**Underwater ROV with gripper arm: product brief**

**Who needs it**
- University teams that enter underwater robot contests, and small crews that inspect pools and tanks.
- They need a tethered, open-frame underwater vehicle that sees, holds its place and picks things up.

**What it must do**
- Work at 45 m in fresh water, outdoors, sealed to IP68.
- Hold station in a 0.5 m/s current from any level direction.
- Grip and carry 0.5 kg (5 N weighed in water) without tipping over.
- Lift open-frame contest cubes (110 mm edges, 10 mm bars), and grip objects up to 90 mm wide.
- Turn the gripper through 180 degrees about the arm.
- Look 45 degrees up and down, and watch its own gripper, in unlit water.
- Run for 1 hour at a mean 175 W.
- Rise slowly if power fails; stop its thrusters within 2 s of losing the link.

**Knocks and pulls**
- 50 N on the gripper's tips, from above or from the side.
- 400 N on the tether, from any direction.

**What it must fit**
- Teams' tether reels: one twisted pair for data, 5 mm over the jacket, bent no tighter than 15 mm radius on its centre line.
- Teams' chargers for 22.2 V lithium packs.
- A transport case, 800 x 420 x 350 mm inside, gripper fitted.
- At most 15 kg in air. It must stand on a bench unaided.

**Service**
- Battery changed at the poolside in 5 minutes, by hand, with the electronics still sealed.

**Volume, cost and maker**
- 25 vehicles a year.
- Parts and labour: no more than EUR 4,000 each.
- The maker is a small plate-and-turning workshop that also prints plastics. It has no money for moulds or dies, and two fitters do all assembly.

**Design reasoning**

**What the brief means in forces**

At 45 m the water presses with about 0.45 MPa. The frame is 552 mm long and 298 mm high, so a side current of 0.5 m/s gives 0.5 x 1000 x 0.5² x 0.164 m² x 1.3 = 27 N. The payload hangs about 0.44 m ahead of the middle: 5 N x 0.44 m = 2.2 N m, bow down. That small moment decides much of the layout.

**Why eight thrusters**

I count on 27 N from each thruster. One sideways thruster would spend all of it on the side current. Four level thrusters at 45 degrees give up to 4 x 27 x 0.707 = 76 N ahead or sideways, and yaw as well. Two of them then run in reverse, which costs some thrust. Running forward, their jets leave through the side plates' windows.

Two vertical thrusters on the middle line would lift but not pitch. I estimate the centre of buoyancy 21 mm above the centre of mass. At 12 kg and with 8 N of lift that rights the vehicle with at most 126 N x 0.021 m = 2.6 N m, so the payload would tip it by some 30 degrees, even though its lever shrinks as the bow drops. Four vertical thrusters, 105 mm fore and aft of the middle, correct it with 2.2 / (4 x 0.105) = 5 N each.

**Thrusters that let the water in**

Eight bought sealed thrusters at roughly EUR 200 would take EUR 1,600 of the EUR 4,000. I use flooded outrunner motors with coated windings in printed nozzles. There is no shaft seal to wear or leak; water cools the motor and wets two plastic bushes, whose seats are reamed in one pass.

At 3000 rpm and 0.25 N m the shaft takes 79 W. An ideal 80 mm propeller round a 39 mm hub would turn that into 36 N, so 27 N is a fair expectation. At 170 rpm/V the motor gives 0.056 N m/A, so it draws about 4.5 A. Half the propellers are left-handed, to balance torque. Vents through cup, bell, base and cones let trapped air out.

**Two dry tubes, one above the other**

One tube for everything would open the electronics at each battery change. Two tubes end to end would be 729 mm long over caps and dome, and the claw reaches 172 mm ahead of the frame, which no longer fits the case. So the battery has its own 80 mm tube under the 110 mm main one.

Both are drawn 6061 tube, bored only at their ends. The main wall is 1.75 mm there: 0.45 x 55 / 1.75 = 14 MPa. The acrylic dome, 35 mm in radius and 3.5 mm thick, sees about 2 MPa in its hemisphere. The camera tilts on a micro servo behind it. The claw's tips lie 41 degrees below the camera, within its 45.

**A frame that hardly weighs in water**

Each side plate is 10 mm HDPE, holds 1.1 litres and weighs about 1 kg, so it floats. The same plate in 5 mm aluminium would weigh 1.5 kg and need over a litre more foam. The decks are 3 mm bent 5052, which carries the level thrusters and the housing stiffly. Foam sits high and steel ballast low at the stern, against the claw. Hand slots serve for lifting.

**A claw that survives a knock**

The vehicle places the claw; a shoulder and elbow would add cost and weight at the bow. Only wrist and jaws move.

A 50 N knock on the tips bends the wrist with 50 x 0.124 = 6.2 N m. On a servo's bare 5.9 mm spline that is about 300 MPa. So an aluminium hub, 20 mm across, runs in an acetal block, and four screw heads pass torque alone. The couple loads the 18 mm bearing with about 6 MPa at its ends. A cube held by the middle of one bar hangs up to 0.071 + 0.023 m off the wrist's axis, so it asks 5 x 0.094 = 0.47 N m of a servo rated at 1.1 N m.

One servo drives both fingers through toothed cranks. Idler links swing the tips outward, so 62 degrees of crank opens them to about 107 mm. Rated torque gives 1.1 x 1.08 rad / 0.107 m = 11 N mean grip, on EPDM pads. Closed fingers also hook round a cube's bar. All the jaws' pivots run on plastic bushes. The mount is an angle of 5 mm sheet; I expect it to spring about 2 mm under the knock.

**Current, leads and tether**

The pack is 22.2 V and 10 Ah, or 222 Wh; four fifths of it is 178 Wh, against 175 Wh for the hour. Eight motors at their 12 A peak draw 96 A against the pack's 120 A; the autopilot allows 60 A for longer. A switch in the rear cap cuts every drive.

Leads are potted into penetrators. Each head sits in a hexagon pocket and is drawn up by a nut inside, so the lead never twists. Snap-in guides keep leads away from the propellers. Plus and minus of the battery run side by side, to spare the compass.

Two turns round a bollard take the tether's pull. With friction of 0.2 they leave 400 / 12 = 33 N to a clamp. A bell mouth of 15 mm radius bends the tether's centre line to 17.5 mm, for any pull from dead astern to square across.

**Making 25 a year**

Nothing is moulded.
- HDPE and foam are routed flat, with rounded inner corners; edge holes are drilled in jigs.
- Sheet parts are laser-cut and, where needed, bent.
- Tubes, caps and flanges are turned, with seal seats cut in one chucking where they must run true.
- Thruster parts, clamps and brackets are sintered PA12, with walls the powder can form.
- Float shells are printed in ASA.
- Cranks are milled, because their teeth must mesh.

Motors, servos, controllers, lamps, computer, sensors and seals are bought.

**Building and servicing it**

Thrusters, claw, battery housing and tray are built as units. The lower frame goes together first, then decks, thrusters and floats. The tray is wired in the open on the rear flange, and the main tube slides over it. For service, the front guide's screw comes out and tube and dome draw off forward. For a battery change, two thumb screws release the lid; the pack is unplugged and drawn out by two finger loops.

**Check against the brief**

- 45 m, IP68: housing stresses are low; potted leads, the switch and the whole assembly are to be tested.
- 0.5 m/s current: up to 76 N against an estimated 27 N from the side; on the diagonal only two thrusters push, up to 54 N against some 31 N. The tether isn't in these sums: 45 m square to the current drag with about 0.5 x 1000 x 0.5² x 0.225 m² x 1.2 = 34 N, roughly half of it on the vehicle. The diagonal then asks some 48 N, with one thruster in reverse, whose thrust must be measured before release. To be tested.
- 0.5 kg payload: grip and levelling suffice on paper, with friction of 5 / (2 x 11) = 0.23 on the pads and 5 N of each thruster's 27 N; to be tested.
- Cube and 90 mm objects: the opening is met, about 107 mm; the grip on wide objects is to be tested.
- Wrist, 180 degrees: met on the servo's nominal travel, 90 degrees each way, with none to spare; to be measured. It has no end stop, so software ends the travel.
- Camera, 45 degrees each way, with claw in view: met. Two 1200 lm lamps light the scene; to be tested in dark water.
- One hour at 175 W: not shown yet. The 178 Wh from four fifths of the pack leave under 2% for cold and ageing; to be run down in cold water. If it falls short, the pack needs more capacity.
- Rising without power: still open; to be tested, empty and loaded. The lift is a small difference between estimates, and the mass alone is uncertain by 2 kg, or 20 N, so foam and ballast must be set to the weighed vehicle. With deck foam 60 mm thick I would expect only 1 to 3 N of lift, and the full 5 N payload, still gripped, would keep the vehicle down. The foam is 92 mm thick, which adds 0.66 litres x 8.2 N = 5.4 N, so 1 to 3 N are left with the payload. Empty, up to 8 N raise it at about 0.25 m/s, where the drag is 0.5 x 1000 x 0.25² x 0.19 m² x 1.3 = 8 N; in use the vertical thrusters hold it down with up to 8 / 4 = 2 N each. The deck foam sits amidships, so ballast still sets the trim, about 2 degrees bow down.
- Link loss: set to 1 s; to be tested.
- 50 N knock: to be tested. The mount should yield near 160 N, but the 3 mm bend of the claw's base already near 115 N.
- 400 N tether pull: to be tested.
- Tether reels: met, a two-wire modem takes the one pair, and the 6.5 mm throat passes the 5 mm jacket.
- Tether bend: met for pulls from astern to square across, with 17.5 mm at bollard and bell mouth and 16.5 mm within the frame. Missed for a pull toward the bow, which bends the tether over the bell mouth's 2.5 mm rim. Before release that rim must roll back with a radius of at least 15 - 2.5 = 12.5 mm. The wider mouth would reach 62 mm above the skids, where the battery pack is drawn out at 57.5 mm, so it needs a new place, clear of pack and floor; that, and which edges of the frame the tether then meets, has to be worked out.
- 22.2 V chargers: met. Many need a balance lead, so the pack is bought with one of seven wires for its six cells in series. Its plug sits in a pocket of the pack's grip, under the main plug, with its live contacts covered.
- Case: met, about 725 x 365 x 298 mm in 800 x 420 x 350 mm.
- 15 kg: estimated at 12 to 14 kg; to be weighed.
- Standing on a bench: met on its skids, with the claw over 12 mm clear while the wrist is level.
- Battery in 5 minutes: to be tested.
- EUR 4,000: not costed; parts and the two fitters' hours have to be priced before release. Flooded motors, printed nozzles and the absence of moulds serve it.

The model doesn't have one change yet: it still lacks the bell mouth's rolled-back rim and new place.

Two weak spots remain. The radial screw hole in each end flange leaves only 1.6 mm to the dry bore and must not be drilled deeper. The frame also catches a small part of the level jets.

design.py (build123d, millimetres) builds the pieces and their assembly, and ends with product, the parts list, where each made piece names the folder of its shop programs. Its other words: bodies: what moves as one, the first standing still; joins: how the copies of a body hold; joints: a tree, each at 0 in the pose drawn; after: joints that move first; loose: taken away before the rest moves; loops: pins that close a linkage; couples: gears, screws, belts and cables; cables: drawn only; order: each copy with the way it comes from, and how far; show: about six seconds of the product at work; stands: false if it is held, hung or bolted down; yearly: how many are made in a year; spec: the ratings, loads, sizes and flows of such a product; drives: what moves each axis; tools: tool points with their payload; balances: it walks, flies, swims or balances. Part 1 of 4:

FILE: design.py
"""Tethered open-frame ROV with eight thrusters, a tilting camera and a servo claw on a rolling wrist."""
import math

from build123d import *


# x is to port, -y forward; heights count from the skids
HOVER = 110  # skids above the pool floor
X, Y, Z = Vector(1, 0, 0), Vector(0, 1, 0), Vector(0, 0, 1)
SIDES = (1, -1)  # port, starboard
CORNERS = [(s, e) for e in (-1, 1) for s in SIDES]  # side and end, the bow first
CLEAR = {2.5: 2.9, 3: 3.4, 4: 4.5, 5: 5.5, 6: 6.6}  # clearance holes
PITCH = {2.5: 0.45, 3: 0.5, 4: 0.7, 5: 0.8, 6: 1, 10: 1}
CLINCH = {2.5: 4.2, 3: 4.2, 4: 5.4}  # holes for self-clinching standoffs and nuts
SHEET, BEND_R = 3, 3  # deck and claw
EDGE_BREAK = 0.3  # on the decks' cut edges

# Frame
HALF_IN, PLATE_T = 165, 10
SIDE_OUTLINE = [(215, 0, 20), (262, 50, 60), (276, 134, 200), (276, 259, 25), (238, 298, 25)]  # y, z, radius
SIDE_WINDOW = [(168, 59, 10), (122, 176, 10)]
END_WINDOW = [(213, 74, 8), (245, 94, 8), (245, 182, 8), (173, 182, 8)]
HAND_SLOT, HAND_Z = (122, 33, 8), 263
ROD_Y, ROD_Z, ROD_L = 98, 289, 365
PANEL_Z, PANEL_T, PANEL_HALF, BAR_W, SPINE_HALF = 14, 12, 222, 54, 58
PANEL_TOP, BAR_Y = PANEL_Z + PANEL_T, PANEL_HALF - BAR_W / 2
PANEL_SCREW_Y, EDGE_TAP = (-208, -182, 182, 208), 22
SPINE_SLOT, SPINE_SLOT_AT = (70, 20), (16, 60)
DECK_TOP, DECK_HALF, DECK_INNER, DECK_WAIST = 216, 272, 70, 58
DECK_Z, DECK_BEND_X = DECK_TOP - SHEET, HALF_IN - SHEET - BEND_R
DECK_TABS, DECK_LEG, DECK_RELIEF = ((-DECK_HALF, -156), (-56, 56), (156, DECK_HALF)), 19, 3.5
DECK_SCREW_Y, DECK_SCREW_Z = (-240, -175, -20, 20, 175, 240), 200
DECK_SLOTS = [(78, 222, 48), (78, -222, 48), (82, 0, 40), (104, 0, 28)]  # x, y, length
DECK_EYES = [(78, 260, (9, 5)), (71, 138, (10, 20))]  # x, y at either end, size
DECK_HOLES = [(x, y) for x in (124, 138) for y in (-8, 8)]
BALLAST, BALLAST_PITCH, BALLAST_X = (25, 45, 15), 30, (-115, -85, 85, 115)
LEAD_CLAMP, CLAMP_SCREWS, CLAMP_GROOVE = (26, 48, 15), (16, 28), 4
CLAMPS_AT = ((36, BAR_Y), (-45, -36))  # tether's tail, jaw lead
BOLLARD_D, BOLLARD_H, BOLLARD_ROOF, BOLLARD_AT, POST_D, POSTS_AT = 30, 17, 4, (-17.5, 186), 12, ((8, 28), (27, 28))
THROAT_D, THROAT_Z, FLARE_R, FLARE_LIP = 6.5, 5, 15, 2.5  # the tether's bell mouth
LOOP_AT, LOOP_HOLE, LOOP_L, LOOP_ANGLE = (-52, -214), CLEAR[5], 60, 250  # the loop that carries the jaw lead
DRIVER_HOLE = 8  # lets a driver up to the front guide's screw

# Floats
FAIRING_W, FAIRING_L, FAIRING_H, BEVEL = 80, 120, 72, 38
FAIRING_WALL, FAIRING_BACK, FOAM_PLAY = 2, 6, 0.5
FAIRING_SCREWS, FAIRING_SCREW_Z = (-33, 40), 20
FAIRING_X, FAIRING_Y = HALF_IN - FAIRING_W / 2, DECK_HALF - FAIRING_L / 2
CHEVRONS, CHEVRON_SLOPE, CHEVRON_W, VENT_AT = ((20, 17), (31, 24), (42, 24)), 0.62, 3.4, 8  # down the bevel, half width
FOAM_W = FAIRING_W - FAIRING_WALL - FAIRING_BACK - 2 * FOAM_PLAY
DECK_FOAM, DECK_FOAM_T = [(57, 56, 3), (130, 56, 3), (154, 32, 3)], 92  # its corners keep out of the jets

# Thrusters: the nozzle's exit is z = 0, its foot looks along +x
NOZZLE_L, THROAT_R, EXIT_R, NOZZLE_R, LIP_R, FOOT_X, FOOT_Z, FOOT_PITCH = 44, 41.2, 43.5, 46, 1.5, 49, 24, 19
ARM_ANGLES, ARM_Z, ARM_END, ARM_BLOCK = (45, 135, 225, 315), 39, 43.4, (8, 6, 7)
HUB_R, HUB_Z, HUB_TOP, NOSE_L, NOSE_SCREW_Y, NOSE_FLOOR = 19.5, 40, 48, 30, 12.5, 3
TUBE_END, STATOR_BORE, BUSH_OD, BUSH_BORE, SHAFT_D, END_PLAY = 19, 11, 7, 5.05, 5, 0.2  # the bushes are 5 D11 when pressed in
STATOR_R, STATOR_Z, STATOR_L, BELL_R, BELL_Z, BELL_TOP = 14, 22, 14, 17.5, 14.5, 39
PROP_R, PROP_PITCH, PROP_CAP, PROP_SCREW_X, BLADE_Z = 40, 62, 3, 9, 23
BLADE = [(15, 23, 2.8), (27, 33, 2.4), (40.5, 24, 1.8)]  # radius, chord, thickness
BLADE_EDGE = 0.5  # radius of both edges; the powder bed forms no wall under 0.8
TAIL_Z, TAIL_L, TAIL_WALL, LEAD_X, LEAD_D = 8.5, 17.5, 2.8, -11.5, 5
CUP_D, CUP_WALL, CUP_FLOOR, CUP_TOP, TAILS_HOLE, TAIL_D, TAILS_R = 8, 1.2, 1.5, HUB_TOP + 10, 4.2, 1, 1.2  # the lead's potting cup, and the winding's three tails
BELL_VENT, BELL_VENT_R, BELL_VENT_ANGLES, FLOOD_HOLE, FLOOD_X = 4, 8, (60, 120, 240, 300), 3, 8.5  # air leaves every hollow, so both bushes run in water
COLLAR_Z, COLLAR_L = HUB_TOP + 1 + END_PLAY, 6
LIFT_X, LIFT_Y, LIFT_HOLE = HALF_IN - FOOT_X, 105, 84
LIFT_Z = DECK_TOP + 1 + NOZZLE_L - FOOT_Z
DRIVE_X, DRIVE_Y, DRIVE_Z, DRIVE_ANGLE = 86, 164, 138, 45  # the jets leave through the side windows
HANGER_W, HANGER_REACH, HANGER_FLOOR, HANGER_DROP = 28, 34, 5, DECK_Z - DRIVE_Z - FOOT_X
HANGER_AT = Vector(DRIVE_X, DRIVE_Y) + Vector(polar(HANGER_REACH, DRIVE_ANGLE))

# Housings: caps and flanges have their outer face at z = 0
AXIS_Z, TUBE_OD, TUBE_WALL, TUBE_L = 229, 110, 2.5, 338
BAND, SPIGOT, SEAL_STEP, SEAL_PLAY, FLANGE_BORE = 16, 17, 1.5, 0.15, 84  # the seal bores are 1.5 over the drawn tube's, so that they clean up
GROOVES, GROOVE_W, GROOVE_DEPTH, CORD = (3, 9.5), 3.3, 2, 2.5  # along the spigot
FACE_SEAL_R, FACE_GROOVE, CAP_BOLT_R, CAP_TAP = 45, (2.8, 1.5), 50.5, 8
FLANGE_Y, CRADLE_Y = TUBE_L / 2 + BAND, TUBE_L / 2 + BAND / 2
REAR_CAP_T, FRONT_CAP_T, PILOT, CAMERA_BORE, CAMERA_ROOM = 10, 14, 3, 62, (78, 6)
DOME_R, DOME_WALL, DOME_SKIRT, DOME_FLANGE, DOME_SEAL_R = 35, 3.5, 12, (78, 4), 35
RING_OD, RING_T, RING_BOLT_R = 100, 10, 44.5
PORT_RINGS = ((34.2, 12, 15), (17.7, 6, 0))  # radius, count, first angle; a box spanner goes between the nuts
PORT_D, PORT_HOLE, PORT_SEAT, HEX_AF, HEAD_L, SHANK_L, NECK_L, RELIEF = 10, 10.2, (13.6, 1.2), 14, 12, 18, 1, (8.6, 2)
HEAD_POCKET, PORT_NUT = (14.4, 1.5, 1.3), (12, 3)  # flats, depth and corner radius; flats and height
PLUG_HEAD, VENT_HEAD, POT, POT_BORE = 6, 18, (9, 8), 6.2  # the vent plug's hexagon stands above its neighbours
TETHER_PORT, VENT_PORT, SWITCH_PORT, DEPTH_PORT = 8, 2, 3, 9
CRADLE_T, CRADLE_R, CRADLE_FLAT, CRADLE_EAR, CRADLE_SCREW_X, RADIAL_TAP = 12, 67, 64, (84, 10), 77, 8.5
GUIDE, GUIDE_LANES, GUIDE_THROAT = (80, 18, 14), [9 + 6.5 * k for k in range(5)], 4.2
LANE_Z = AXIS_Z - CRADLE_FLAT - GUIDE[2] + 3.5

# Battery housing: a fixed cap with the leads in front, a lid behind
BATTERY_Z, BATTERY_FORE, BATTERY_OD, BATTERY_WALL, BATTERY_L = 94, -142, 80, 3, 260
BATTERY_AFT = BATTERY_FORE + BATTERY_L
MOUTH, MOUTH_L, LOCK_AT, LOCK_GROOVE = 77, 12, 6, (68, 5.2)  # the mouth is wider than the O-rings, which pass the screws' holes untouched
BATTERY_FLOOR, BATTERY_CUP, LID_BAND, LID_NECK = 8, 64, 20, (70, 5, 17)  # neck: diameter, from, to
BATTERY_PORTS, VALVE_PORT, LID_VENT = ((-10, 16), (10, 16)), (-18, -10), (-16, 0)
PACK_L, PACK_CELL, PACK_CORNER, PACK_DROP = 148, 21.7, 11.5, 2.5  # two rings of six 21700 cells
HOLDER_OD, HOLDER_WALL, HOLDER_SOCKET, HOLDER_SLOT, GRIP_L, PACK_PLAY = 73, 2, 12, 14, 14, 1
PACK_AFT = BATTERY_AFT - MOUTH_L - SPIGOT - GRIP_L - PACK_PLAY / 2
PACK_FORE = PACK_AFT - PACK_L
STOP_L = PACK_FORE - BATTERY_FORE - MOUTH_L - SPIGOT - PACK_PLAY / 2
XT90, XT90_NOSE, XT90_PITCH, XT90_Z = (22, 20, 10.5), (19.6, 10, 8), 11, -12
BALANCE, BALANCE_POCKET, BALANCE_Y = (19.8, 5.8, 9.8), (22.4, 8.4, 6), -25.5  # the balance lead's plug, JST XH 7, and its pocket in the grip
SADDLE_Y = (BATTERY_FORE + LOCK_AT, BATTERY_AFT - LOCK_AT)
SADDLE_FOOT, SADDLE_HALF, SADDLE_H, SADDLE_SCREW_X, LOCK_INSERT = 38, 51, 116, 27, (6, 7)
TIE, TIE_HEAD, TIE_RISE, TIE_Y = (4.8, 1.3), (8, 7.9, 5.6), 2.5, (-72, 48)

# Tray: power on top of the upper shelf, computers under the lower one; heights count from the housing's axis
TRAY_RING, TRAY_ROD_R, TRAY_ROD_D, TRAY_L, SHELF_T = (103.8, 74, 4), 45.5, 6, 290, 2
TRAY_AFT = FLANGE_Y - BAND - SPIGOT - TRAY_RING[2]
TRAY_FORE = TRAY_AFT - TRAY_L
LOWER_Z, UPPER_Z, SHELF_HALF, TAB_HALF, HORN_IN, LOWER_END, UPPER_END = -17, -2, 44, 41, 36.5, 123, 100
BOARD, BOARD_Y, BOARD_HOLES, BOARD_LIFT = (76, 170, 1.6), -45, [(x, y) for x in (-34, 34) for y in (-81, -20, 81)], 4
BANK_X, FUSE_Y, TERMINAL, LUG_T, LUG_L, LUG_ANGLE = (-22.5, -7.5, 7.5, 22.5), 39, (10, 10, 7), 1, 20, 10
PIN, PIN_PITCH, PIN_HOLE = (1.1, 1.1, 2.5), 4.435, 1.85  # of the terminals, by their data sheet
OUTLETS = [(x, y) for y in (78, 68) for x in BANK_X]
SOCKETS = {"plus": (-14, -27), "minus": (14, -27), "switch": (-31, -30), "lamp 1": (32.5, 49), "lamp 2": (-32.5, 49), "wrist": (-10, -79), "jaws": (-22, -79),
           "tilt": (8, -79), "computer": (21, -79), "autopilot": (13, -70)}
ESC, ESC_X, ESC_Y, ESC_WINDOW = (17, 32, 5), (-28.5, -9.5, 9.5, 28.5), 82, (72, 16, 52)
COMPUTER_Y, COMPUTER_HOLES, MODEM_AT, MODEM_HOLES, MODULE_LIFT = -50, (49, 58), (10, 94), (38, 48), 6  # seen from below
JACK_X, USB_X, JACK_Y, JACK_Z, USB_Z = 18, (-1, -19), (COMPUTER_Y + 53.5, MODEM_AT[1] - 27.5), 7, 12
RJ45, RJ45_IN, USB_SHELL, USB_GRIP = (11.7, 21.5, 8), 13.5, (12, 9, 4.5), (16, 24, 8)  # IEC 60603-7 and USB-A plugs
AUTOPILOT, AUTOPILOT_Y, WIRE_SLOT, USB_WINDOW, PROBE, PROBE_Y = (38, 40, 15), -118, (50, 9, -90), (60, 26, 42), (10, 6, 18), -132
CAMERA_Y, CAMERA_EARS_X, BRACKET_SCREWS = -201, -2, ((-14, -136), (8, -136))
MICRO_EAR_X, MICRO_HORN, MICRO_HORN_PITCH, CAMERA_FACE, CAMERA_PITCH = (-19.2, 8.6), 14.5, 14, 19, 20

# Lamps and prongs
LAMP_D, LAMP_FOOT, LAMP_PITCH, PINCH_X = 30, 23, 14, 21
POST_LAMP, BAR_LAMP_X = (-264, 150), -78
PRONG_D, PRONG_L, PRONG_Z, PRONG_TAP = 15, 138, 60, 26
PRONG_BLOCK, PRONG_BLOCK_Y, PRONG_SCREW_PITCH = (16, 32, 22), -239, 20

# Claw: u runs forward from the wrist's hub, v across, w up; it bears a knock of 50 N on the tips, from above or from the side
WRIST_AT, CLAW_PITCH, WRIST_SWING, JAW_SWING = (-10, -328, 60), 30, 90, 62  # the wrist's block is on the centre line; the tips clear the skids' plane by 12
SERVO, SERVO_AXIS, SERVO_DOWN, SERVO_UP, SERVO_EAR_T, SERVO_HORN, HORN_PCD = (40.4, 20), 10.1, 26.7, 10, 2.5, 16.5, 14
EAR_WASHER = 1  # keeps the screws' tips inside the claw's base
SERVO_EARS = [(x, y) for x in (-34.85, 14.65) for y in (-5, 5)]  # standard servo, 49.5 x 10
SERVO_LEAD, SERVO_MIDDLE, HORN_SCREW_ROOM = (SERVO_AXIS, 0, 4 - SERVO_DOWN), SERVO_AXIS - SERVO[0] / 2, (6.5, 2.5)
JOURNAL_D, JOURNAL_PLAY, LAND_L, WRIST_PLAY, HUB_FLANGE, HUB_PILOT, DOG_HOLE = 20, 0.08, 18, 0.2, (24.4, 5), (6, 2.5), (5.6, 3.5)
WRIST_BLOCK, SERVO_POCKET, FLANGE_ROOM, EAR_TAP = (60, 36, 38), (40.6, 20.2, 8), 25, 8
BLOCK_TOP, BLOCK_REAR, BLOCK_SCREW_U, BLOCK_SCREW_X, BLOCK_TAP = WRIST_BLOCK[1] / 2, -WRIST_BLOCK[2] - WRIST_PLAY / 2, -8, (-13.5, 17), 9.5
HUB_L = HUB_FLANGE[1] + LAND_L + WRIST_PLAY
MOUNT_T, MOUNT_R, MOUNT_X, MOUNT_TOP_U, MOUNT_TOP_LEG, MOUNT_FOOT_Y, MOUNT_FOOT_LEG = 5, 7, WRIST_AT[0] - 32, (-33, -1), 52, (-304, -170), 54
MOUNT_ARM_LEG, MOUNT_STEP_Y = 36, -220  # ahead of the panel the foot runs on, narrower, as the arm's lower flange
MOUNT_BOLTS = [(x, y) for x in (-22, 15) for y in (-212, -178)]
BASE_W, BASE_FLANGE, SPACER_L, LINK_T, THRUST_T, PIVOT_PLAY, PIVOT_D, PAD_T = 16, (46, 26), 14, 6, 1, 0.2, 6, 8
PIVOT_GAP = LINK_T + 2 * THRUST_T + PIVOT_PLAY
EYE_D, EYE_BUSH_BORE, EYE_BUSH_FLANGE = 8, 6.03, 12  # flanged plastic bushes 6 x 8 x 4, 6 E10 when pressed in
TRUNNION_D, TRUNNION_PLAY, TRUNNION_SPIGOT, CRANK_HUB = 20, 0.15, (8, 2.5), 24  # the drive crank's bearings
RACE_SEAT, RACE_PRESS, RACE_FLANGE, RACE_L = 23, 0.06, 26, SHEET - 0.3  # the press takes 0.06 of the trunnions' play
MODULE, TEETH, BACKLASH = 2, 17, 0.3
CRANK_AT, CRANK_L, IDLER_AT, IDLER_L, IDLER_ANGLE, LINK_W = (24, MODULE * TEETH / 2), 38, (14, 34), 34, 12, 12
KNUCKLE = (CRANK_AT[0] + CRANK_L, CRANK_AT[1])
ELBOW = (IDLER_AT[0] + IDLER_L * math.cos(math.radians(IDLER_ANGLE)), IDLER_AT[1] + IDLER_L * math.sin(math.radians(IDLER_ANGLE)))
FINGER = [(58.5, 10, 5), (69, 12, 5), (77, 26, 12), (100, 19, 24), (113, 1.5, 2), (123, 1.5, 2.5), (106, 34, 45), (36.5, 50, 5.5)]
FINGER_WINDOW = [(63, 26, 1.5), (72, 34, 1.5), (56, 37.5, 1.5)]
PAD = [(114.5, 0, 1), (123, 0, 1.5), (110, 24, 2), (100.5, 19, 2)]
PAD_HOLES, SINK = ((115, 6.5), (108.5, 16)), 6.8
LINK_LEVEL, COVER_LEVEL = BASE_W + SHEET + (PIVOT_GAP - LINK_T) / 2, BASE_W + SHEET + PIVOT_GAP
CUBE, CUBE_BAR, CUBE_AT, CUBE_TURN = 110, 10, (14, -418, -19), (-32, 20, -71)

UP = (Align.CENTER, Align.CENTER, Align.MIN)
DOWN = (Align.CENTER, Align.CENTER, Align.MAX)


def circle_of(r, count, first=0):
    return [polar(r, first + 360 * k / count) for k in range(count)]


def grid(w, h):
    return [(x, y) for x in (-w / 2, w / 2) for y in (-h / 2, h / 2)]


CAP_BOLTS, RING_BOLTS = circle_of(CAP_BOLT_R, 8, 22.5), circle_of(RING_BOLT_R, 8)
TRAY_RODS, HORN_HOLES = circle_of(TRAY_ROD_R, 4, 45), circle_of(HORN_PCD / 2, 4, 45)
PORTS = [p for ring in PORT_RINGS for p in circle_of(*ring)]
PLAIN_PORTS = [p for k, p in enumerate(PORTS) if k != VENT_PORT]
BOLLARD_BOLTS, THROAT_AT = [(0, 0), *POSTS_AT], (-BOLLARD_AT[0], PANEL_HALF + 0.5 - BOLLARD_AT[1], THROAT_Z)
BELL_VENTS, TAILS = [polar(BELL_VENT_R, a) for a in BELL_VENT_ANGLES], circle_of(TAILS_R, 3)


def corner(a, b, c, r):
    """Start, middle and end of the arc that rounds the corner b."""
    u, v = (a - b).normalized(), (c - b).normalized()
    half = math.radians(u.get_angle(v)) / 2
    return b + u * (r / math.tan(half)), b + (u + v).normalized() * (r / math.sin(half) - r), b + v * (r / math.tan(half))


def outline(points):
    """A face through corners (x, y, radius)."""
    spots = [Vector(x, y) for x, y, _ in points]
    bends = [corner(spots[k - 1], p, spots[(k + 1) % len(spots)], points[k][2]) for k, p in enumerate(spots)]
    with BuildSketch() as face:
        with BuildLine():
            for k, (start, middle, end) in enumerate(bends):
                if (start - bends[k - 1][2]).length > 1e-6:
                    Line(bends[k - 1][2], start)
                if points[k][2]:
                    ThreePointArc(start, middle, end)
        make_face()
    flat = face.sketch.face()
    return flat if flat.normal_at().Z > 0 else -flat


def mirrored(half):
    """The corners at x > 0, followed by their mirror image."""
    return half + [(-x, y, r) for x, y, r in reversed(half)]


def half_section(points):
    """The half section (radius, z) of a turned piece."""
    return Plane.XZ * outline([(r, z, 0) for r, z in points])


def flange(a, b, leg, way, thick=SHEET, r=BEND_R):
    """A 90 degree bend and its leg on the sheet's edge from a to b (the sheet lies to the left); way is 1 for up."""
    a, b = Vector(a), Vector(b)
    out, centre = (b - a).normalized().cross(Z), thick + r if way > 0 else -r
    with BuildPart() as bent:
        with BuildSketch(Plane(a, x_dir=out, z_dir=out.cross(Z))):
            with Locations((0, centre)):
                Circle(r + thick)
                Circle(r, mode=Mode.SUBTRACT)
                Rectangle(20, 20, align=(Align.MIN, Align.MAX if way > 0 else Align.MIN), mode=Mode.INTERSECT)
            with Locations((r, centre)):
                Rectangle(thick, leg, align=(Align.MIN, Align.MIN if way > 0 else Align.MAX))
        extrude(amount=(b - a).length, dir=(b - a).normalized())
        fillet(bent.edges().group_by(Axis.Z)[-1 if way > 0 else 0].group_by(SortBy.LENGTH)[0], 4)
    return bent.part


def tapped(d, depth):
    """A blind tapped hole from z = 0 down, with the tap drill's run-on and point."""
    core, floor = (d - PITCH[d]) / 2, depth + 2 * PITCH[d]
    with BuildPart() as hole:
        revolve(half_section([(0, 0), (d / 2, 0), (d / 2, -depth), (core, -depth), (core, -floor), (0, -floor - 0.6 * core)]), Axis.Z)
    return hole.part


def facing(origin, z, x=None):
    return Plane(Vector(origin), x_dir=x, z_dir=z).location


def claw_yz(u, w):
    """A place beside the wrist, as y and z."""
    c, s = polar(1, CLAW_PITCH)
    return WRIST_AT[1] - u * c - w * s, WRIST_AT[2] - u * s + w * c


# ---- Frame

def make_side_plate():
    """Lies flat: x along the vehicle, y up. One plate serves both sides."""
    holes = {5: [(e * ROD_Y, ROD_Z) for e in SIDES] + [(y, PANEL_Z + PANEL_T / 2) for y in PANEL_SCREW_Y],
             4: [(y, DECK_SCREW_Z) for y in DECK_SCREW_Y] + [(PRONG_BLOCK_Y, PRONG_Z + e * PRONG_SCREW_PITCH / 2) for e in SIDES]
             + [(e * (FAIRING_Y - y), DECK_TOP + FAIRING_SCREW_Z) for e in SIDES for y in FAIRING_SCREWS],
             3: [(e * LIFT_Y + y, LIFT_Z + z) for e in SIDES for y, z in grid(FOOT_PITCH, FOOT_PITCH)]
             + [(POST_LAMP[0], POST_LAMP[1] + e * LAMP_PITCH / 2) for e in SIDES]}
    with BuildPart() as plate:
        with BuildSketch():
            add(outline(mirrored(SIDE_OUTLINE)))
            add(outline(mirrored(SIDE_WINDOW)), mode=Mode.SUBTRACT)
            for e in SIDES:
                add(outline([(e * y, z, r) for y, z, r in END_WINDOW]), mode=Mode.SUBTRACT)
            with Locations((0, HAND_Z)):
                RectangleRounded(*HAND_SLOT, mode=Mode.SUBTRACT)
            for d, spots in holes.items():
                with Locations(*spots):
                    Circle(CLEAR[d] / 2, mode=Mode.SUBTRACT)
        extrude(amount=PLATE_T)
    return plate.part


PANEL_TAPS = [(x, BAR_Y + e * BALLAST_PITCH / 2) for x in BALLAST_X for e in SIDES] + [(x + dx, y + dy) for x, y in CLAMPS_AT for dx, dy in grid(*CLAMP_SCREWS)]


def make_bottom_panel():
    inner = PANEL_HALF - BAR_W
    half = [(HALF_IN, -PANEL_HALF, 2), (HALF_IN, -inner, 2), (SPINE_HALF, -inner, 14), (SPINE_HALF, inner, 14), (HALF_IN, inner, 2), (HALF_IN, PANEL_HALF, 2)]
    holes = {5: [(s * SADDLE_SCREW_X, y) for y in SADDLE_Y for s in SIDES] + [(BOLLARD_AT[0] + x, BOLLARD_AT[1] + y) for x, y in BOLLARD_BOLTS],
             4: MOUNT_BOLTS, 3: [(BAR_LAMP_X, -BAR_Y + e * LAMP_PITCH / 2) for e in SIDES]}
    with BuildPart() as panel:
        with BuildSketch():
            add(outline(mirrored(half)))
            with GridLocations(2 * SPINE_SLOT_AT[0], 2 * SPINE_SLOT_AT[1], 2, 2):
                SlotOverall(*SPINE_SLOT, rotation=90, mode=Mode.SUBTRACT)
            for d, spots in holes.items():
                with Locations(*spots):
                    Circle(CLEAR[d] / 2, mode=Mode.SUBTRACT)
            with Locations(*PANEL_TAPS):
                Circle(4 / 2, mode=Mode.SUBTRACT)
            with Locations((0, -CRADLE_Y)):
                Circle(DRIVER_HOLE / 2, mode=Mode.SUBTRACT)
            with Locations(LOOP_AT):
                Circle(LOOP_HOLE / 2, mode=Mode.SUBTRACT)
        extrude(amount=PANEL_T)
        with Locations(*[facing((s * HALF_IN, y, PANEL_T / 2), s * X) for s in SIDES for y in PANEL_SCREW_Y]):
            add(tapped(5, EDGE_TAP), mode=Mode.SUBTRACT)
    return panel.part


def deck_bent():
    """The port deck; turned half round it is the starboard one."""
    near, far, root = DECK_TABS[1][1], DECK_TABS[2][0], DECK_BEND_X - 1.5
    half = [(DECK_BEND_X, near, 0), (root, near, 1.5), (root, near + DECK_RELIEF, 1.5), (HALF_IN - 1, near + DECK_RELIEF, 2), (HALF_IN - 1, far - DECK_RELIEF, 2),
            (root, far - DECK_RELIEF, 1.5), (root, far, 1.5), (DECK_BEND_X, far, 0), (DECK_BEND_X, DECK_HALF, 0), (DECK_INNER, DECK_HALF, 8),
            (DECK_INNER, CRADLE_Y - CRADLE_T, 4), (DECK_WAIST, CRADLE_Y - 2 * CRADLE_T, 4)]
    with BuildPart() as deck:
        with BuildSketch():
            add(outline(half + [(x, -y, r) for x, y, r in reversed(half)]))
            with Locations(*[(LIFT_X, e * LIFT_Y) for e in SIDES]):
                Circle(LIFT_HOLE / 2, mode=Mode.SUBTRACT)
            with Locations(*[Location((HANGER_AT.X, e * HANGER_AT.Y), DRIVE_ANGLE) for e in SIDES]):
                with GridLocations(FOOT_PITCH, FOOT_PITCH, 2, 2):
                    Circle(CLEAR[3] / 2, mode=Mode.SUBTRACT)
            with Locations(*[(CRADLE_SCREW_X, e * CRADLE_Y) for e in SIDES]):
                Circle(CLINCH[4] / 2, mode=Mode.SUBTRACT)
            with Locations(*DECK_HOLES):
                Circle(CLEAR[4] / 2, mode=Mode.SUBTRACT)
            for x, y, length in DECK_SLOTS:
                with Locations((x, y)):
                    SlotOverall(length, 5, rotation=90, mode=Mode.SUBTRACT)
            for x, y, size in DECK_EYES:
                with Locations((x, y), (x, -y)):
                    RectangleRounded(*size, 0.45 * min(size), mode=Mode.SUBTRACT)
        extrude(amount=SHEET)
        for start, end in DECK_TABS:
            add(flange((DECK_BEND_X, start), (DECK_BEND_X, end), DECK_LEG, -1))
        with Locations(*[facing((HALF_IN, y, DECK_SCREW_Z - DECK_Z), X) for y in DECK_SCREW_Y]):
            Hole(CLEAR[4] / 2, SHEET)
    return deck.part


def make_deck_plate():
    """Hands and leads meet its outline, tabs and openings, so their edges are broken on both faces."""
    with BuildPart() as deck:
        add(deck_bent())
        rims = deck.faces().sort_by(SortBy.AREA)[-2:].edges()
        bend_lines = rims.filter_by_position(Axis.X, DECK_BEND_X - EDGE_BREAK, DECK_BEND_X + EDGE_BREAK)
        screw_holes = [e for e in rims if e.is_closed and e.radius < SHEET]
        chamfer([e for e in rims if e not in bend_lines and e not in screw_holes], EDGE_BREAK)
    return deck.part


def float_profile(inset):
    """The float's side view as y and z, the bevel toward -y."""
    y, z, slant = FAIRING_L / 2 - inset, FAIRING_H - inset, BEVEL - inset * (2 - math.sqrt(2))
    return [(-y, 0), (y, 0), (y, z), (slant - y, z), (-y, z - slant)]


def fairing(side):
    """An open shell; its thick wall lies against the side plate and takes two inserts."""
    bevel = Plane((0, BEVEL - FAIRING_L / 2, FAIRING_H), x_dir=X, z_dir=Z - Y)
    with BuildPart() as shell:
        with BuildSketch(Plane.YZ):
            Polygon(*float_profile(0), align=None)
        extrude(amount=FAIRING_W / 2, both=True)
        chamfer([e for e in shell.edges() if e.center().Z > 0], 1)
        with BuildSketch(Plane.YZ.offset(side * (FAIRING_WALL - FAIRING_BACK) / 2)):
            Polygon(*float_profile(FAIRING_WALL), align=None)
        extrude(amount=FOAM_W / 2 + FOAM_PLAY, both=True, mode=Mode.SUBTRACT)
        with BuildSketch(bevel):
            for down, half in CHEVRONS:
                vee = [(-half, CHEVRON_SLOPE * half - down), (0, -down), (half, CHEVRON_SLOPE * half - down)]
                Polygon(*[(x, y - CHEVRON_W / 2) for x, y in vee], *[(x, y + CHEVRON_W / 2) for x, y in reversed(vee)], align=None)
            with Locations((0, -VENT_AT)):
                Circle(1.25)
        extrude(amount=-FAIRING_WALL - 0.5, mode=Mode.SUBTRACT)
        with Locations(*[facing((side * FAIRING_W / 2, y, FAIRING_SCREW_Z), side * X) for y in FAIRING_SCREWS]):
            Hole(5 / 2, FAIRING_BACK)
    return shell.part


def make_port_fairing():
    return fairing(1)


def make_starboard_fairing():
    return fairing(-1)


def make_foam_block():
    """Lies on its side; the notch clears the hanger's screw heads"""
    notch, profile = FAIRING_Y - HANGER_AT.Y, [(y, z, 2) for y, z in float_profile(FAIRING_WALL + FOAM_PLAY)]
    with BuildPart() as foam:
        with BuildSketch():
            add(outline(profile[:1] + [(notch - 30, 0, 2), (notch - 20, 4, 12), (notch + 20, 4, 12), (notch + 28, 0, 2)] + profile[1:]))
        extrude(amount=FOAM_W)
    return foam.part


def make_deck_foam():
    """Bonded under the middle of a deck, it floats the battery and the payload"""
    with BuildPart() as foam:
        with BuildSketch():
            add(outline(DECK_FOAM + [(x, -y, r) for x, y, r in reversed(DECK_FOAM)]))
        extrude(amount=DECK_FOAM_T)
    return foam.part


def make_ballast():
    """Trims the vehicle level against the claw"""
    with BuildPart() as weight:
        Box(*BALLAST, align=UP)
        with GridLocations(0, BALLAST_PITCH, 1, 2):
            Hole(CLEAR[4] / 2)
    return weight.part


def make_lead_clamp():
    """Screwed down on the panel, it squeezes the lead by a fifth between two bell mouths"""
    r, end = LEAD_D / 2 + 0.3, LEAD_CLAMP[1] / 2
    with BuildPart() as clamp:
        Box(*LEAD_CLAMP, align=UP)
        fillet(clamp.edges().filter_by(Axis.Z), 3)
        with BuildSketch(Plane.XY.offset(CLAMP_GROOVE - r)):
            add(outline([(0, -end, 0), (r + 3, -end, 0), (r, 3 - end, 4), (r, end - 3, 4), (r + 3, end, 0), (0, end, 0)]))
        revolve(axis=Axis((0, 0, CLAMP_GROOVE - r), Y), mode=Mode.SUBTRACT)
        with GridLocations(*CLAMP_SCREWS, 2, 2):
            Hole(CLEAR[4] / 2)
    return clamp.part


def make_tether_bollard():
    """Two turns on the drum carry the tether's pull, and leave a twelfth of it to the clamp. It leaves by a bell mouth behind the panel's edge."""
    r, (left, posts), (right, _) = BOLLARD_D / 2 + LEAD_D + 1, *POSTS_AT
    throat, rim, post, aft = THROAT_D / 2, THROAT_D / 2 + FLARE_R, POST_D / 2, THROAT_AT[1]
    with BuildPart() as bollard:
        with BuildSketch():
            Circle(BOLLARD_D / 2)
            with Locations(*POSTS_AT):
                Circle(post)
            with Locations((THROAT_AT[0], posts)):
                Rectangle(right - left + POST_D, aft - posts, align=(Align.CENTER, Align.MIN))
        extrude(amount=BOLLARD_H)
        with BuildSketch(Plane.XY.offset(BOLLARD_H)):
            add(outline([(-r, -r, 20), (r, -r, 20), (right + post, posts - post, 20), (right + post, aft, 0), (left - post, aft, 0), (-r, r / 2, 20)]))
        extrude(amount=BOLLARD_ROOF)
        with BuildSketch(Plane(THROAT_AT)):
            with BuildLine():
                RadiusArc((throat, 0), (rim, FLARE_R), FLARE_R)
                RadiusArc((rim, FLARE_R), (rim + FLARE_LIP, FLARE_R - FLARE_LIP), FLARE_LIP)
                Polyline((rim + FLARE_LIP, FLARE_R - FLARE_LIP), (rim + FLARE_LIP, FLARE_R - 2 * FLARE_LIP), (FLARE_R - 1, 0), (throat, 0))
            make_face()
        revolve(axis=Axis(THROAT_AT, Y))
        with BuildSketch(Plane(THROAT_AT)):
            add(outline([(0, 0, 0), (throat, 0, 0), (throat, posts - aft + 3, 10), (throat + 0.7, posts - aft - 1, 0), (0, posts - aft - 1, 0)]))
        revolve(axis=Axis(THROAT_AT, Y), mode=Mode.SUBTRACT)
        with Locations(*BOLLARD_BOLTS):
            Hole(CLEAR[5] / 2)
    return bollard.part


def make_lamp_clamp():
    """A slit collar about z on a foot that looks along -x."""
    with BuildPart() as clamp:
        with BuildSketch():
            Circle(LAMP_D / 2 + 3.5)
            Rectangle(LAMP_FOOT, 24, align=(Align.MAX, Align.CENTER))
            Rectangle(PINCH_X + 5, 12, align=(Align.MIN, Align.CENTER))
            Circle(LAMP_D / 2, mode=Mode.SUBTRACT)
            Rectangle(2 * PINCH_X, 2, align=(Align.MIN, Align.CENTER), mode=Mode.SUBTRACT)
        extrude(amount=13, both=True)
        with Locations(*[facing((-LAMP_FOOT, 0, e * LAMP_PITCH / 2), -X) for e in SIDES]):
            Hole(4 / 2, 6.6)
        with Locations(facing((PINCH_X, 6, 0), Y)):
            Cylinder(CLEAR[3] / 2, 6, align=DOWN, mode=Mode.SUBTRACT)
            Cylinder(3.1, 5, align=UP, mode=Mode.SUBTRACT)
        with Locations(facing((PINCH_X, -6, 0), -Y)):
            Hole(4 / 2, 6)
    return clamp.part


def make_prong_block():
    """z runs along the prong; the face at +x lies on the side plate."""
    with BuildPart() as block:
        Box(*PRONG_BLOCK, align=DOWN)
        Hole(CLEAR[6] / 2)
        with Locations(*[facing((0, e * PRONG_SCREW_PITCH / 2, -PRONG_BLOCK[2] / 2), X) for e in SIDES]):
            Hole(CLEAR[4] / 2)
    return block.part


def make_prong():
    with BuildPart() as prong:
        Cylinder(PRONG_D / 2, PRONG_L - PRONG_D / 2, align=UP)
        with Locations((0, 0, PRONG_L - PRONG_D / 2)):
            Sphere(PRONG_D / 2)
        with Locations(facing((0, 0, 0), -Z)):
            add(tapped(6, PRONG_TAP), mode=Mode.SUBTRACT)
    return prong.part


# ---- Thruster

def make_thruster_nozzle():
    """Duct, foot, and the tail cone on four vanes; the cone is open at its tip, to let the air out."""
    lip, flare, tip = NOZZLE_L - LIP_R, NOZZLE_L - 10, -TAIL_L
    with BuildPart() as nozzle:
        with BuildSketch(Plane.XZ):
            with BuildLine():
                Polyline((EXIT_R, 0), (THROAT_R - 0.2, 0), (THROAT_R + 0.2, flare))
                ThreePointArc((THROAT_R + 0.2, flare), (THROAT_R + 0.9, flare + 5.2), (THROAT_R + 2.8, NOZZLE_L))
                Line((THROAT_R + 2.8, NOZZLE_L), (NOZZLE_R - LIP_R, NOZZLE_L))
                RadiusArc((NOZZLE_R - LIP_R, NOZZLE_L), (NOZZLE_R, lip), LIP_R)
                Line((NOZZLE_R, lip), (NOZZLE_R - 0.15, flare))
                ThreePointArc((NOZZLE_R - 0.15, flare), (NOZZLE_R - 1.1, flare / 2), (EXIT_R, 0))
            make_face()
            with BuildLine():
                Polyline((HUB_R, 0), (HUB_R - 0.2, TAIL_Z), (HUB_R - TAIL_WALL + 0.2, TAIL_Z), (HUB_R - TAIL_WALL, 0))
                RadiusArc((HUB_R - TAIL_WALL, 0), (FLOOD_HOLE / 2, tip + TAIL_WALL), 26)
                Polyline((FLOOD_HOLE / 2, tip + TAIL_WALL), (FLOOD_HOLE / 2, tip), (2.5, tip))
                RadiusArc((2.5, tip), (HUB_R, 0), -28)
            make_face()
        revolve(axis=Axis.Z)
        with BuildSketch():
            with PolarLocations((HUB_R + THROAT_R) / 2, 4, start_angle=ARM_ANGLES[0]):
                Rectangle(THROAT_R - HUB_R + 2.4, 2.6)
        extrude(amount=TAIL_Z - 1.5, taper=1)
        fillet([e for e in nozzle.edges(Select.NEW) if 1 < e.center().Z < TAIL_Z - 2], 0.8)
        with BuildSketch(Plane.YZ.offset(FOOT_X)):
            with Locations((0, FOOT_Z)):
                Rectangle(FOOT_PITCH + 2, FOOT_PITCH + 2)
                Rectangle(FOOT_PITCH - 2, FOOT_PITCH - 2, mode=Mode.SUBTRACT)
        extrude(amount=THROAT_R + 1 - FOOT_X, taper=-1)
        with Locations(*[facing((FOOT_X, y, FOOT_Z + z), -X) for y, z in grid(FOOT_PITCH, FOOT_PITCH)]):
            Cone(4, 4.15, FOOT_X - THROAT_R - 0.5, align=UP)
            Cylinder(4 / 2, 6.6, align=UP, mode=Mode.SUBTRACT)
        fillet([e for e in nozzle.edges().filter_by(GeomType.BSPLINE) if THROAT_R < e.center().X < FOOT_X - 1], 0.6)
        with BuildSketch(Plane.XY.offset(ARM_Z - ARM_BLOCK[2] / 2)):
            with PolarLocations(ARM_END + 0.1 - ARM_BLOCK[0] / 2, 4, start_angle=ARM_ANGLES[0]):
                Rectangle(ARM_BLOCK[0], ARM_BLOCK[1] + 0.3)
        extrude(amount=10, taper=-0.7, mode=Mode.SUBTRACT)
        with Locations(*[facing((*polar(NOZZLE_R, a), ARM_Z), polar(1, a)) for a in ARM_ANGLES]):
            Hole(2.4 / 2, 4)
    return nozzle.part


def make_thruster_hanger():
    """Stands on a level thruster's foot, and reaches along +x up to the deck"""
    half, pad = HANGER_W / 2, HANGER_REACH + HANGER_W / 2
    with BuildPart() as hanger:
        with BuildSketch(Plane.XZ):
            add(outline([(-half, 0, 1), (half, 0, 0), (pad, HANGER_DROP - 8, 2), (pad, HANGER_DROP, 1), (pad - HANGER_W, HANGER_DROP, 0), (-half, HANGER_FLOOR + 2, 2)]))
        extrude(amount=half, both=True)
        with Locations(*[(x, y, HANGER_DROP) for x, y in grid(FOOT_PITCH, FOOT_PITCH)]):
            CounterBoreHole(CLEAR[3] / 2, 6.5 / 2, HANGER_DROP - HANGER_FLOOR)
        with Locations(*[(HANGER_REACH + x, y, HANGER_DROP) for x, y in grid(FOOT_PITCH, FOOT_PITCH)]):
            Hole(4 / 2, 6.6)
    return hanger.part


def make_motor_base():
    """Hub, keyed bearing tube, four arms that end in the nozzle's pockets, and a cup in which the lead is potted; only the winding's tails pass its floor."""
    seat = STATOR_BORE / 2 - 0.15
    with BuildPart() as base:
        revolve(half_section([(0, TUBE_END), (seat - 0.5, TUBE_END), (seat, TUBE_END + 0.5), (seat, STATOR_Z + STATOR_L), (6.5, STATOR_Z + STATOR_L),
                         (6.5, HUB_Z), (HUB_R, HUB_Z), (HUB_R, HUB_TOP), (0, HUB_TOP)]), Axis.Z)
        with Locations((STATOR_BORE / 2, 0, STATOR_Z)):
            Box(1.6, 2, STATOR_L, align=UP)
        for angle in ARM_ANGLES:
            out = Vector(polar(1, angle))
            for r, z, chord in ((HUB_R - 3, (HUB_Z + HUB_TOP) / 2 + 0.4, 6.6), (ARM_END - ARM_BLOCK[0] + 1, ARM_Z, 6)):
                with BuildSketch(Plane(out * r + Z * z, x_dir=Z, z_dir=out)):
                    Ellipse(chord / 2, 2.2)
            loft()
            with Locations(Location(out * (ARM_END - ARM_BLOCK[0] / 2) + Z * ARM_Z, angle)):
                Box(*ARM_BLOCK)
            with Locations(facing(out * ARM_END + Z * ARM_Z, out)):
                Hole(1.7 / 2, ARM_BLOCK[0] - 0.5)
        Hole(BUSH_OD / 2)
        with Locations((LEAD_X, 0, CUP_TOP)):
            Cylinder(CUP_D / 2 + CUP_WALL, CUP_TOP - HUB_TOP, align=DOWN)
            CounterBoreHole(TAILS_HOLE / 2, CUP_D / 2, CUP_TOP - HUB_Z - CUP_FLOOR)
        with Locations((FLOOD_X, 0)):
            Hole(FLOOD_HOLE / 2)
        with GridLocations(0, 2 * NOSE_SCREW_Y, 1, 2):
            Hole(1.7 / 2)
    return base.part


def make_nose_cone():
    """Covers collar and potting cup; it floods through its tip, and a notch leads to the vent in the base."""
    with BuildPart() as nose:
        with BuildSketch(Plane.XZ):
            Ellipse(HUB_R, NOSE_L)
            Rectangle(HUB_R, NOSE_L, align=Align.MIN, mode=Mode.INTERSECT)
            Rectangle(7, 18, align=Align.MIN, mode=Mode.SUBTRACT)
        revolve(axis=Axis.Z)
        with Locations((LEAD_X, 0)):
            Cylinder(CUP_D / 2 + CUP_WALL + 0.3, CUP_TOP - HUB_TOP + 0.3, align=UP, mode=Mode.SUBTRACT)
            Hole(LEAD_D / 2 + 0.4)
        Hole(FLOOD_HOLE / 2)
        with Locations((FLOOD_X, 0)):
            Cylinder(FLOOD_HOLE, FLOOD_HOLE, align=UP, mode=Mode.SUBTRACT)
        with Locations(*[(0, e * NOSE_SCREW_Y, NOSE_FLOOR) for e in SIDES]):
            Cylinder(2.6, NOSE_L, align=UP, mode=Mode.SUBTRACT)
            Hole(2.4 / 2)
    return nose.part


def blade_section(chord, thick):
    """Two arcs that run into a round edge at each end; it pushes alike both ways."""
    nose = chord / 2 - BLADE_EDGE
    r = (nose ** 2 + thick ** 2 / 4 - BLADE_EDGE ** 2) / (thick - 2 * BLADE_EDGE)
    x, y = nose * r / (r - BLADE_EDGE), (r - thick / 2) * BLADE_EDGE / (r - BLADE_EDGE)
    with BuildSketch() as face:
        with BuildLine():
            for s in SIDES:
                ThreePointArc((s * x, s * y), (0, s * thick / 2), (-s * x, s * y))
                ThreePointArc((-s * x, s * y), (-s * chord / 2, 0), (-s * x, -s * y))
        make_face()
    return face.sketch


def make_left_propeller():
    """Three blades of even pitch on a cup that slips over the rotor; its vents lie over the bell's, either way round."""
    with BuildPart() as blade:
        for r, chord, thick in BLADE:
            with BuildSketch(Plane.YZ.offset(r)):
                with Locations((0, BLADE_Z)):
                    add(blade_section(chord, thick), rotation=-math.degrees(math.atan(PROP_PITCH / (2 * math.pi * r))))
        loft()
        Cylinder(PROP_R, 4 * BLADE_Z, rotation=(0, 0, 180), mode=Mode.INTERSECT)
    with BuildPart() as prop:
        with Locations((0, 0, BELL_Z - PROP_CAP)):
            Cylinder(HUB_R, BELL_TOP - BELL_Z + PROP_CAP, rotation=(0, 0, 60), align=UP)
        with PolarLocations(0, 3):
            add(blade.part)
        with Locations((0, 0, BELL_Z)):
            Cylinder(BELL_R + 0.15, BELL_TOP, rotation=(0, 0, 60), align=UP, mode=Mode.SUBTRACT)
        with GridLocations(2 * PROP_SCREW_X, 0, 2, 1):
            Hole(CLEAR[3] / 2)
        with Locations(*BELL_VENTS):
            Hole(BELL_VENT / 2)
    return prop.part


def make_right_propeller():
    with BuildPart() as prop:
        add(make_left_propeller().mirror(Plane.XZ))
    return prop.part


# ---- Housings

MAIN_BORE, BATTERY_BORE = TUBE_OD - 2 * TUBE_WALL + SEAL_STEP, BATTERY_OD - 2 * BATTERY_WALL + SEAL_STEP


def tube(od, length, seal_bore, mouth, deep):
    """Both ends are bored for the seals; mouth is the way in, as radius and depth."""
    end = [(od / 2, 0), *mouth, (seal_bore / 2, deep + 2), ((seal_bore - SEAL_STEP) / 2, deep + 4)]
    with BuildPart() as pipe:
        revolve(half_section([(r, length / 2 - z) for r, z in end] + [(r, z - length / 2) for r, z in reversed(end)]), Axis.Z)
    return pipe.part


def make_main_tube():
    return tube(TUBE_OD, TUBE_L, MAIN_BORE, [(MAIN_BORE / 2 + 0.55, 0), (MAIN_BORE / 2, 2)], SPIGOT)


LOCK_HOLES = [facing((s * BATTERY_OD / 2, 0, e * (BATTERY_L / 2 - LOCK_AT)), s * X) for s, e in CORNERS]


def make_battery_tube():
    mouth = [(MOUTH / 2 + 0.3, 0), (MOUTH / 2, 0.5), (MOUTH / 2, MOUTH_L - 2.5), (BATTERY_BORE / 2, MOUTH_L + 0.5)]
    with BuildPart() as pipe:
        add(tube(BATTERY_OD, BATTERY_L, BATTERY_BORE, mouth, MOUTH_L + SPIGOT))
        with Locations(*LOCK_HOLES):
            Hole(LOCK_GROOVE[1] / 2, BATTERY_WALL + 1)
    return pipe.part


def notch(outer, inner, start, end):
    return [(outer, start), (inner, start), (inner, end), (outer, end)]


def spigot_profile(bore, start):
    """Two grooves for O-rings of 2.5 cord, squeezed 20%."""
    r = (bore - SEAL_PLAY) / 2
    return [*[p for z in GROOVES for p in notch(r, bore / 2 - GROOVE_DEPTH, start + z, start + z + GROOVE_W)], (r, start + SPIGOT - 1), (r - 0.5, start + SPIGOT)]


def face_groove(r):
    """For an O-ring of 2 cord, squeezed 25%."""
    return half_section([(r + s * FACE_GROOVE[0] / 2, z) for s, z in ((-1, 0), (1, 0), (1, FACE_GROOVE[1]), (-1, FACE_GROOVE[1]))])


def make_end_flange():
    r, bore = TUBE_OD / 2, FLANGE_BORE / 2
    with BuildPart() as ring:
        revolve(half_section([(r - 0.5, 0), (r, 0.5), (r, BAND), ((MAIN_BORE - SEAL_PLAY) / 2, BAND), *spigot_profile(MAIN_BORE, BAND),
                              (bore, BAND + SPIGOT), (bore, 0.4), (bore + 0.4, 0)]), Axis.Z)
        revolve(face_groove(FACE_SEAL_R), Axis.Z, mode=Mode.SUBTRACT)
        with Locations(*[facing(p, -Z) for p in CAP_BOLTS], *[Pos(x, y, BAND + SPIGOT) for x, y in TRAY_RODS]):
            add(tapped(3, CAP_TAP), mode=Mode.SUBTRACT)
        with Locations(facing((0, -TUBE_OD / 2, BAND / 2), -Y)):
            add(tapped(5, RADIAL_TAP), mode=Mode.SUBTRACT)
    return ring.part


def cap_profile(thick):
    """The rim of a cap, and its pilot in the flange."""
    r, pilot = TUBE_OD / 2, (FLANGE_BORE - SEAL_PLAY) / 2
    return [(r - 1, 0), (r, 1), (r, thick), (pilot, thick), (pilot, thick + PILOT - 0.5), (pilot - 0.5, thick + PILOT)]


def head_pocket():
    flats, _, r = HEAD_POCKET
    return outline([(*p, r) for p in circle_of(flats / math.sqrt(3), 6)])


def plain_port(wall):
    """From z = 0 into a cap: a hexagon pocket that holds a head still while its nut is drawn up, the O-ring's seat, and a plain hole"""
    with BuildPart() as port:
        extrude(head_pocket(), amount=HEAD_POCKET[1])
        Cylinder(PORT_SEAT[0] / 2, HEAD_POCKET[1] + PORT_SEAT[1], align=UP)
        Cylinder(PORT_HOLE / 2, wall, align=UP)
    return port.part


def make_rear_cap():
    with BuildPart() as cap:
        revolve(half_section([(0, 0), *cap_profile(REAR_CAP_T), (0, REAR_CAP_T + PILOT)]), Axis.Z)
        with Locations(*CAP_BOLTS):
            Hole(CLEAR[3] / 2)
        with Locations(*PLAIN_PORTS):
            add(plain_port(REAR_CAP_T + PILOT), mode=Mode.SUBTRACT)
        with Locations(facing(PORTS[VENT_PORT], -Z)):  # M10 x 1
            CounterBoreHole(PORT_D / 2, PORT_SEAT[0] / 2, PORT_SEAT[1])
    return cap.part

def make_front_cap():
    room, lip = CAMERA_ROOM[0] / 2, CAMERA_ROOM[1]
    with BuildPart() as cap:
        revolve(half_section([(CAMERA_BORE / 2, 0), *cap_profile(FRONT_CAP_T), (room, FRONT_CAP_T + PILOT), (room, lip), (CAMERA_BORE / 2, lip)]), Axis.Z)
        revolve(face_groove(DOME_SEAL_R), Axis.Z, mode=Mode.SUBTRACT)
        with Locations(*[facing(p, -Z) for p in CAP_BOLTS]):
            CounterBoreHole(CLEAR[3] / 2, 6 / 2, FRONT_CAP_T - REAR_CAP_T)
        with Locations(*[facing(p, -Z) for p in RING_BOLTS]):
            add(tapped(3, CAP_TAP), mode=Mode.SUBTRACT)
    return cap.part


def make_dome():
    with BuildPart() as dome:
        Cylinder(DOME_FLANGE[0] / 2, DOME_FLANGE[1], align=UP)
        for r, mode in ((DOME_R, Mode.ADD), (DOME_R - DOME_WALL, Mode.SUBTRACT)):
            with BuildSketch(Plane.XZ):
                with BuildLine():
                    Polyline((0, DOME_SKIRT + r), (0, 0), (r, 0), (r, DOME_SKIRT))
                    RadiusArc((r, DOME_SKIRT), (0, DOME_SKIRT + r), -r)
                make_face()
            revolve(axis=Axis.Z, mode=mode)
    return dome.part


def make_dome_ring():
    r, recess, bore = RING_OD / 2, DOME_FLANGE[0] / 2 + 0.2, DOME_R + 0.5
    with BuildPart() as ring:
        revolve(half_section([(recess + 0.5, 0), (r, 0), (r, RING_T - 2), (r - 2, RING_T), (bore + 1.5, RING_T), (bore, RING_T - 1.5), (bore, DOME_FLANGE[1]),
                         (recess, DOME_FLANGE[1]), (recess, 0.5)]), Axis.Z)
        with Locations(*RING_BOLTS):
            Hole(CLEAR[3] / 2)
    return ring.part


def closure_profile(band, neck=()):
    """A cup whose spigot has a groove for the two screws that lock it in the tube."""
    r, spigot, lock = BATTERY_OD / 2, (BATTERY_BORE - SEAL_PLAY) / 2, band + LOCK_AT - LOCK_GROOVE[1] / 2
    return [(0, 0), (r - 0.5, 0), (r, 0.5), *neck, (r, band), (spigot, band), *notch(spigot, LOCK_GROOVE[0] / 2, lock, lock + LOCK_GROOVE[1]),
            *spigot_profile(BATTERY_BORE, band + MOUTH_L), (BATTERY_CUP / 2, band + MOUTH_L + SPIGOT), (BATTERY_CUP / 2, BATTERY_FLOOR), (0, BATTERY_FLOOR)]


def make_battery_cap():
    with BuildPart() as cap:
        revolve(half_section(closure_profile(BATTERY_FLOOR)), Axis.Z)
        with Locations(*BATTERY_PORTS, VALVE_PORT):
            add(plain_port(BATTERY_FLOOR), mode=Mode.SUBTRACT)
    return cap.part


def make_battery_lid():
    """The fingers of both hands pull behind its lip."""
    with BuildPart() as lid:
        revolve(half_section(closure_profile(LID_BAND, notch(BATTERY_OD / 2, LID_NECK[0] / 2, *LID_NECK[1:]))), Axis.Z)
        with Locations(facing(LID_VENT, -Z)):
            CounterBoreHole(PORT_D / 2, PORT_SEAT[0] / 2, PORT_SEAT[1], BATTERY_FLOOR)
    return lid.part


def port_screw(head):
    """A hexagon head on an M10 x 1 shank; the plain neck above the thread relief backs the O-ring against the water."""
    r, root, start = PORT_D / 2, RELIEF[0] / 2, -NECK_L - RELIEF[1]
    with BuildPart() as screw:
        with BuildSketch():
            RegularPolygon(HEX_AF / 2, 6, major_radius=False)
        extrude(amount=head)
        revolve(half_section([(0, 0), (HEX_AF, 0), (HEX_AF, head - HEX_AF / 2 * math.tan(math.radians(30))), (HEX_AF / 2, head), (0, head)]), Axis.Z, mode=Mode.INTERSECT)
        revolve(half_section([(0, 0), (r, 0), (r, -NECK_L), (root, -NECK_L), (root, start), (r, start), (r, 0.8 - SHANK_L), (r - 0.8, -SHANK_L), (0, -SHANK_L)]), Axis.Z)
    return screw.part


def make_penetrator():
    """The lead's polyurethane jacket is potted in the cup; a nut inside the cap draws it up, so the lead never turns"""
    with BuildPart() as bolt:
        add(port_screw(HEAD_L))
        with Locations((0, 0, HEAD_L)):
            CounterBoreHole(POT_BORE / 2, POT[0] / 2, POT[1])
    return bolt.part


def make_vent_plug():
    return port_screw(VENT_HEAD)


def make_housing_cradle():
    """Hangs between the decks by its ears; the origin is the housing's axis."""
    low, r = DECK_TOP - AXIS_Z, TUBE_OD / 2
    with BuildPart() as cradle:
        with BuildSketch() as face:
            Circle(CRADLE_R)
            with Locations((0, low)):
                Rectangle(2 * CRADLE_EAR[0], CRADLE_EAR[1], align=(Align.CENTER, Align.MIN))
            with Locations((0, -CRADLE_FLAT)):
                Rectangle(2 * CRADLE_EAR[0], CRADLE_FLAT + low + CRADLE_EAR[1], align=(Align.CENTER, Align.MIN), mode=Mode.INTERSECT)
            fillet([v for v in face.vertices() if abs(v.Y - low) < 0.01 and abs(v.X) < CRADLE_R], 3.5)
            Circle(r, mode=Mode.SUBTRACT)
        extrude(amount=CRADLE_T)
        with Locations(*[facing((s * CRADLE_SCREW_X, 0, CRADLE_T / 2), Y) for s in SIDES]):
            Hole(CLEAR[4] / 2)
        with Locations(facing((0, -CRADLE_FLAT, CRADLE_T / 2), -Y)):
            Hole(CLEAR[5] / 2, CRADLE_R / 2)
    return cradle.part


def make_lead_guide():
    """Hangs under a cradle on its screw; the leads snap in, clear of the thrusters' inlets"""
    lane = LANE_Z - AXIS_Z + CRADLE_FLAT
    with BuildPart() as guide:
        with BuildSketch(Plane.XZ):
            with Locations((0, -GUIDE[2] / 2)):
                RectangleRounded(GUIDE[0], GUIDE[2], 0.8)
            with Locations(*[(s * x, lane) for s in SIDES for x in GUIDE_LANES]):
                Circle(LEAD_D / 2 + 0.1, mode=Mode.SUBTRACT)
                Polygon(*[(x, y) for x, y, _ in mirrored([(GUIDE_THROAT / 2 + 0.7, -4, 0), (GUIDE_THROAT / 2, -2, 0), (GUIDE_THROAT / 2, 0, 0)])], align=None, mode=Mode.SUBTRACT)
        extrude(amount=GUIDE[1] / 2, both=True)
        Box(24, GUIDE[1], 4, align=UP)
        Box(24, CRADLE_T + 0.6, 4, align=UP, mode=Mode.SUBTRACT)
        Hole(CLEAR[5] / 2)
    return guide.part


def make_battery_saddle():
    """A closed ring; a screw in each side passes through the tube into the groove of cap or lid."""
    axis = BATTERY_Z - PANEL_TOP
    with BuildPart() as saddle:
        with BuildSketch():
            add(outline(mirrored([(SADDLE_FOOT, 0, 2), (SADDLE_HALF, axis - 24, 10), (SADDLE_HALF, axis + 16, 10), (24, SADDLE_H, 20)])))
            with Locations((0, axis)):
                Circle(BATTERY_OD / 2 + 0.05, mode=Mode.SUBTRACT)
            with Locations((0, 14)):
                SlotOverall(32, 13, mode=Mode.SUBTRACT)
        extrude(amount=CRADLE_T)
        with Locations(*[facing((s * SADDLE_HALF, axis, CRADLE_T / 2), s * X) for s in SIDES]):
            CounterBoreHole(LOCK_GROOVE[1] / 2, LOCK_INSERT[0] / 2, LOCK_INSERT[1], SADDLE_HALF / 2)
        with Locations(*[facing((s * SADDLE_SCREW_X, 0, CRADLE_T / 2), -Y) for s in SIDES]):
            add(tapped(5, EDGE_TAP), mode=Mode.SUBTRACT)
    return saddle.part


def pack_section(play=0):
    """Six cells in their sleeve, a little below the tube's axis so that the leads pass over them."""
    r = PACK_CORNER + play
    return outline([(x, y - PACK_DROP, r) for x, y in circle_of(PACK_CELL + r * 2 / math.sqrt(3), 6)])


def pack_holder(length):
    """A socket for the pack's end under z = 0, and a skirt that reaches to the cap or lid; open at the top for the leads."""
    r = HOLDER_OD / 2
    with BuildPart() as holder:
        revolve(half_section([(0, -HOLDER_SOCKET), (r - 0.5, -HOLDER_SOCKET), (r, 0.5 - HOLDER_SOCKET), (r, length), (BATTERY_CUP / 2, length), (BATTERY_CUP / 2, length - HOLDER_WALL),
                              (r - HOLDER_WALL, length - 2 * HOLDER_WALL), (r - HOLDER_WALL, HOLDER_WALL), (PACK_CELL - 2, HOLDER_WALL), (PACK_CELL - 2, 0), (0, 0)]), Axis.Z)
        extrude(pack_section(0.1), amount=-HOLDER_SOCKET, mode=Mode.SUBTRACT)
        with Locations((0, XT90_Z - XT90[2] / 2 - 1)):
            Box(XT90[0] + 2, XT90[2] + 2, 4 * HOLDER_WALL, align=(Align.CENTER, Align.MIN, Align.CENTER), mode=Mode.SUBTRACT)
        Box(HOLDER_SLOT, HOLDER_OD, 2 * (length + HOLDER_SOCKET), align=(Align.CENTER, Align.MIN, Align.CENTER), mode=Mode.SUBTRACT)
    return holder.part


def make_pack_stop():
    return pack_holder(STOP_L)


def make_pack_grip():
    """Two bails beside the plug, each for a finger; a pocket under it holds the balance plug, and covers its live contacts."""
    with BuildPart() as grip:
        add(pack_holder(GRIP_L))
        for x in (-25, 21):
            with BuildSketch(Plane.YZ.offset(x)):
                add(outline(mirrored([(17, 0, 0), (17, 28, 8)])))
                add(outline(mirrored([(12, HOLDER_WALL, 2), (12, 23, 5)])), mode=Mode.SUBTRACT)
            extrude(amount=4)
        with Locations((0, BALANCE_Y, HOLDER_WALL)):
            Box(*BALANCE_POCKET, align=UP)
            Box(*BALANCE, align=UP, mode=Mode.SUBTRACT)
    return grip.part
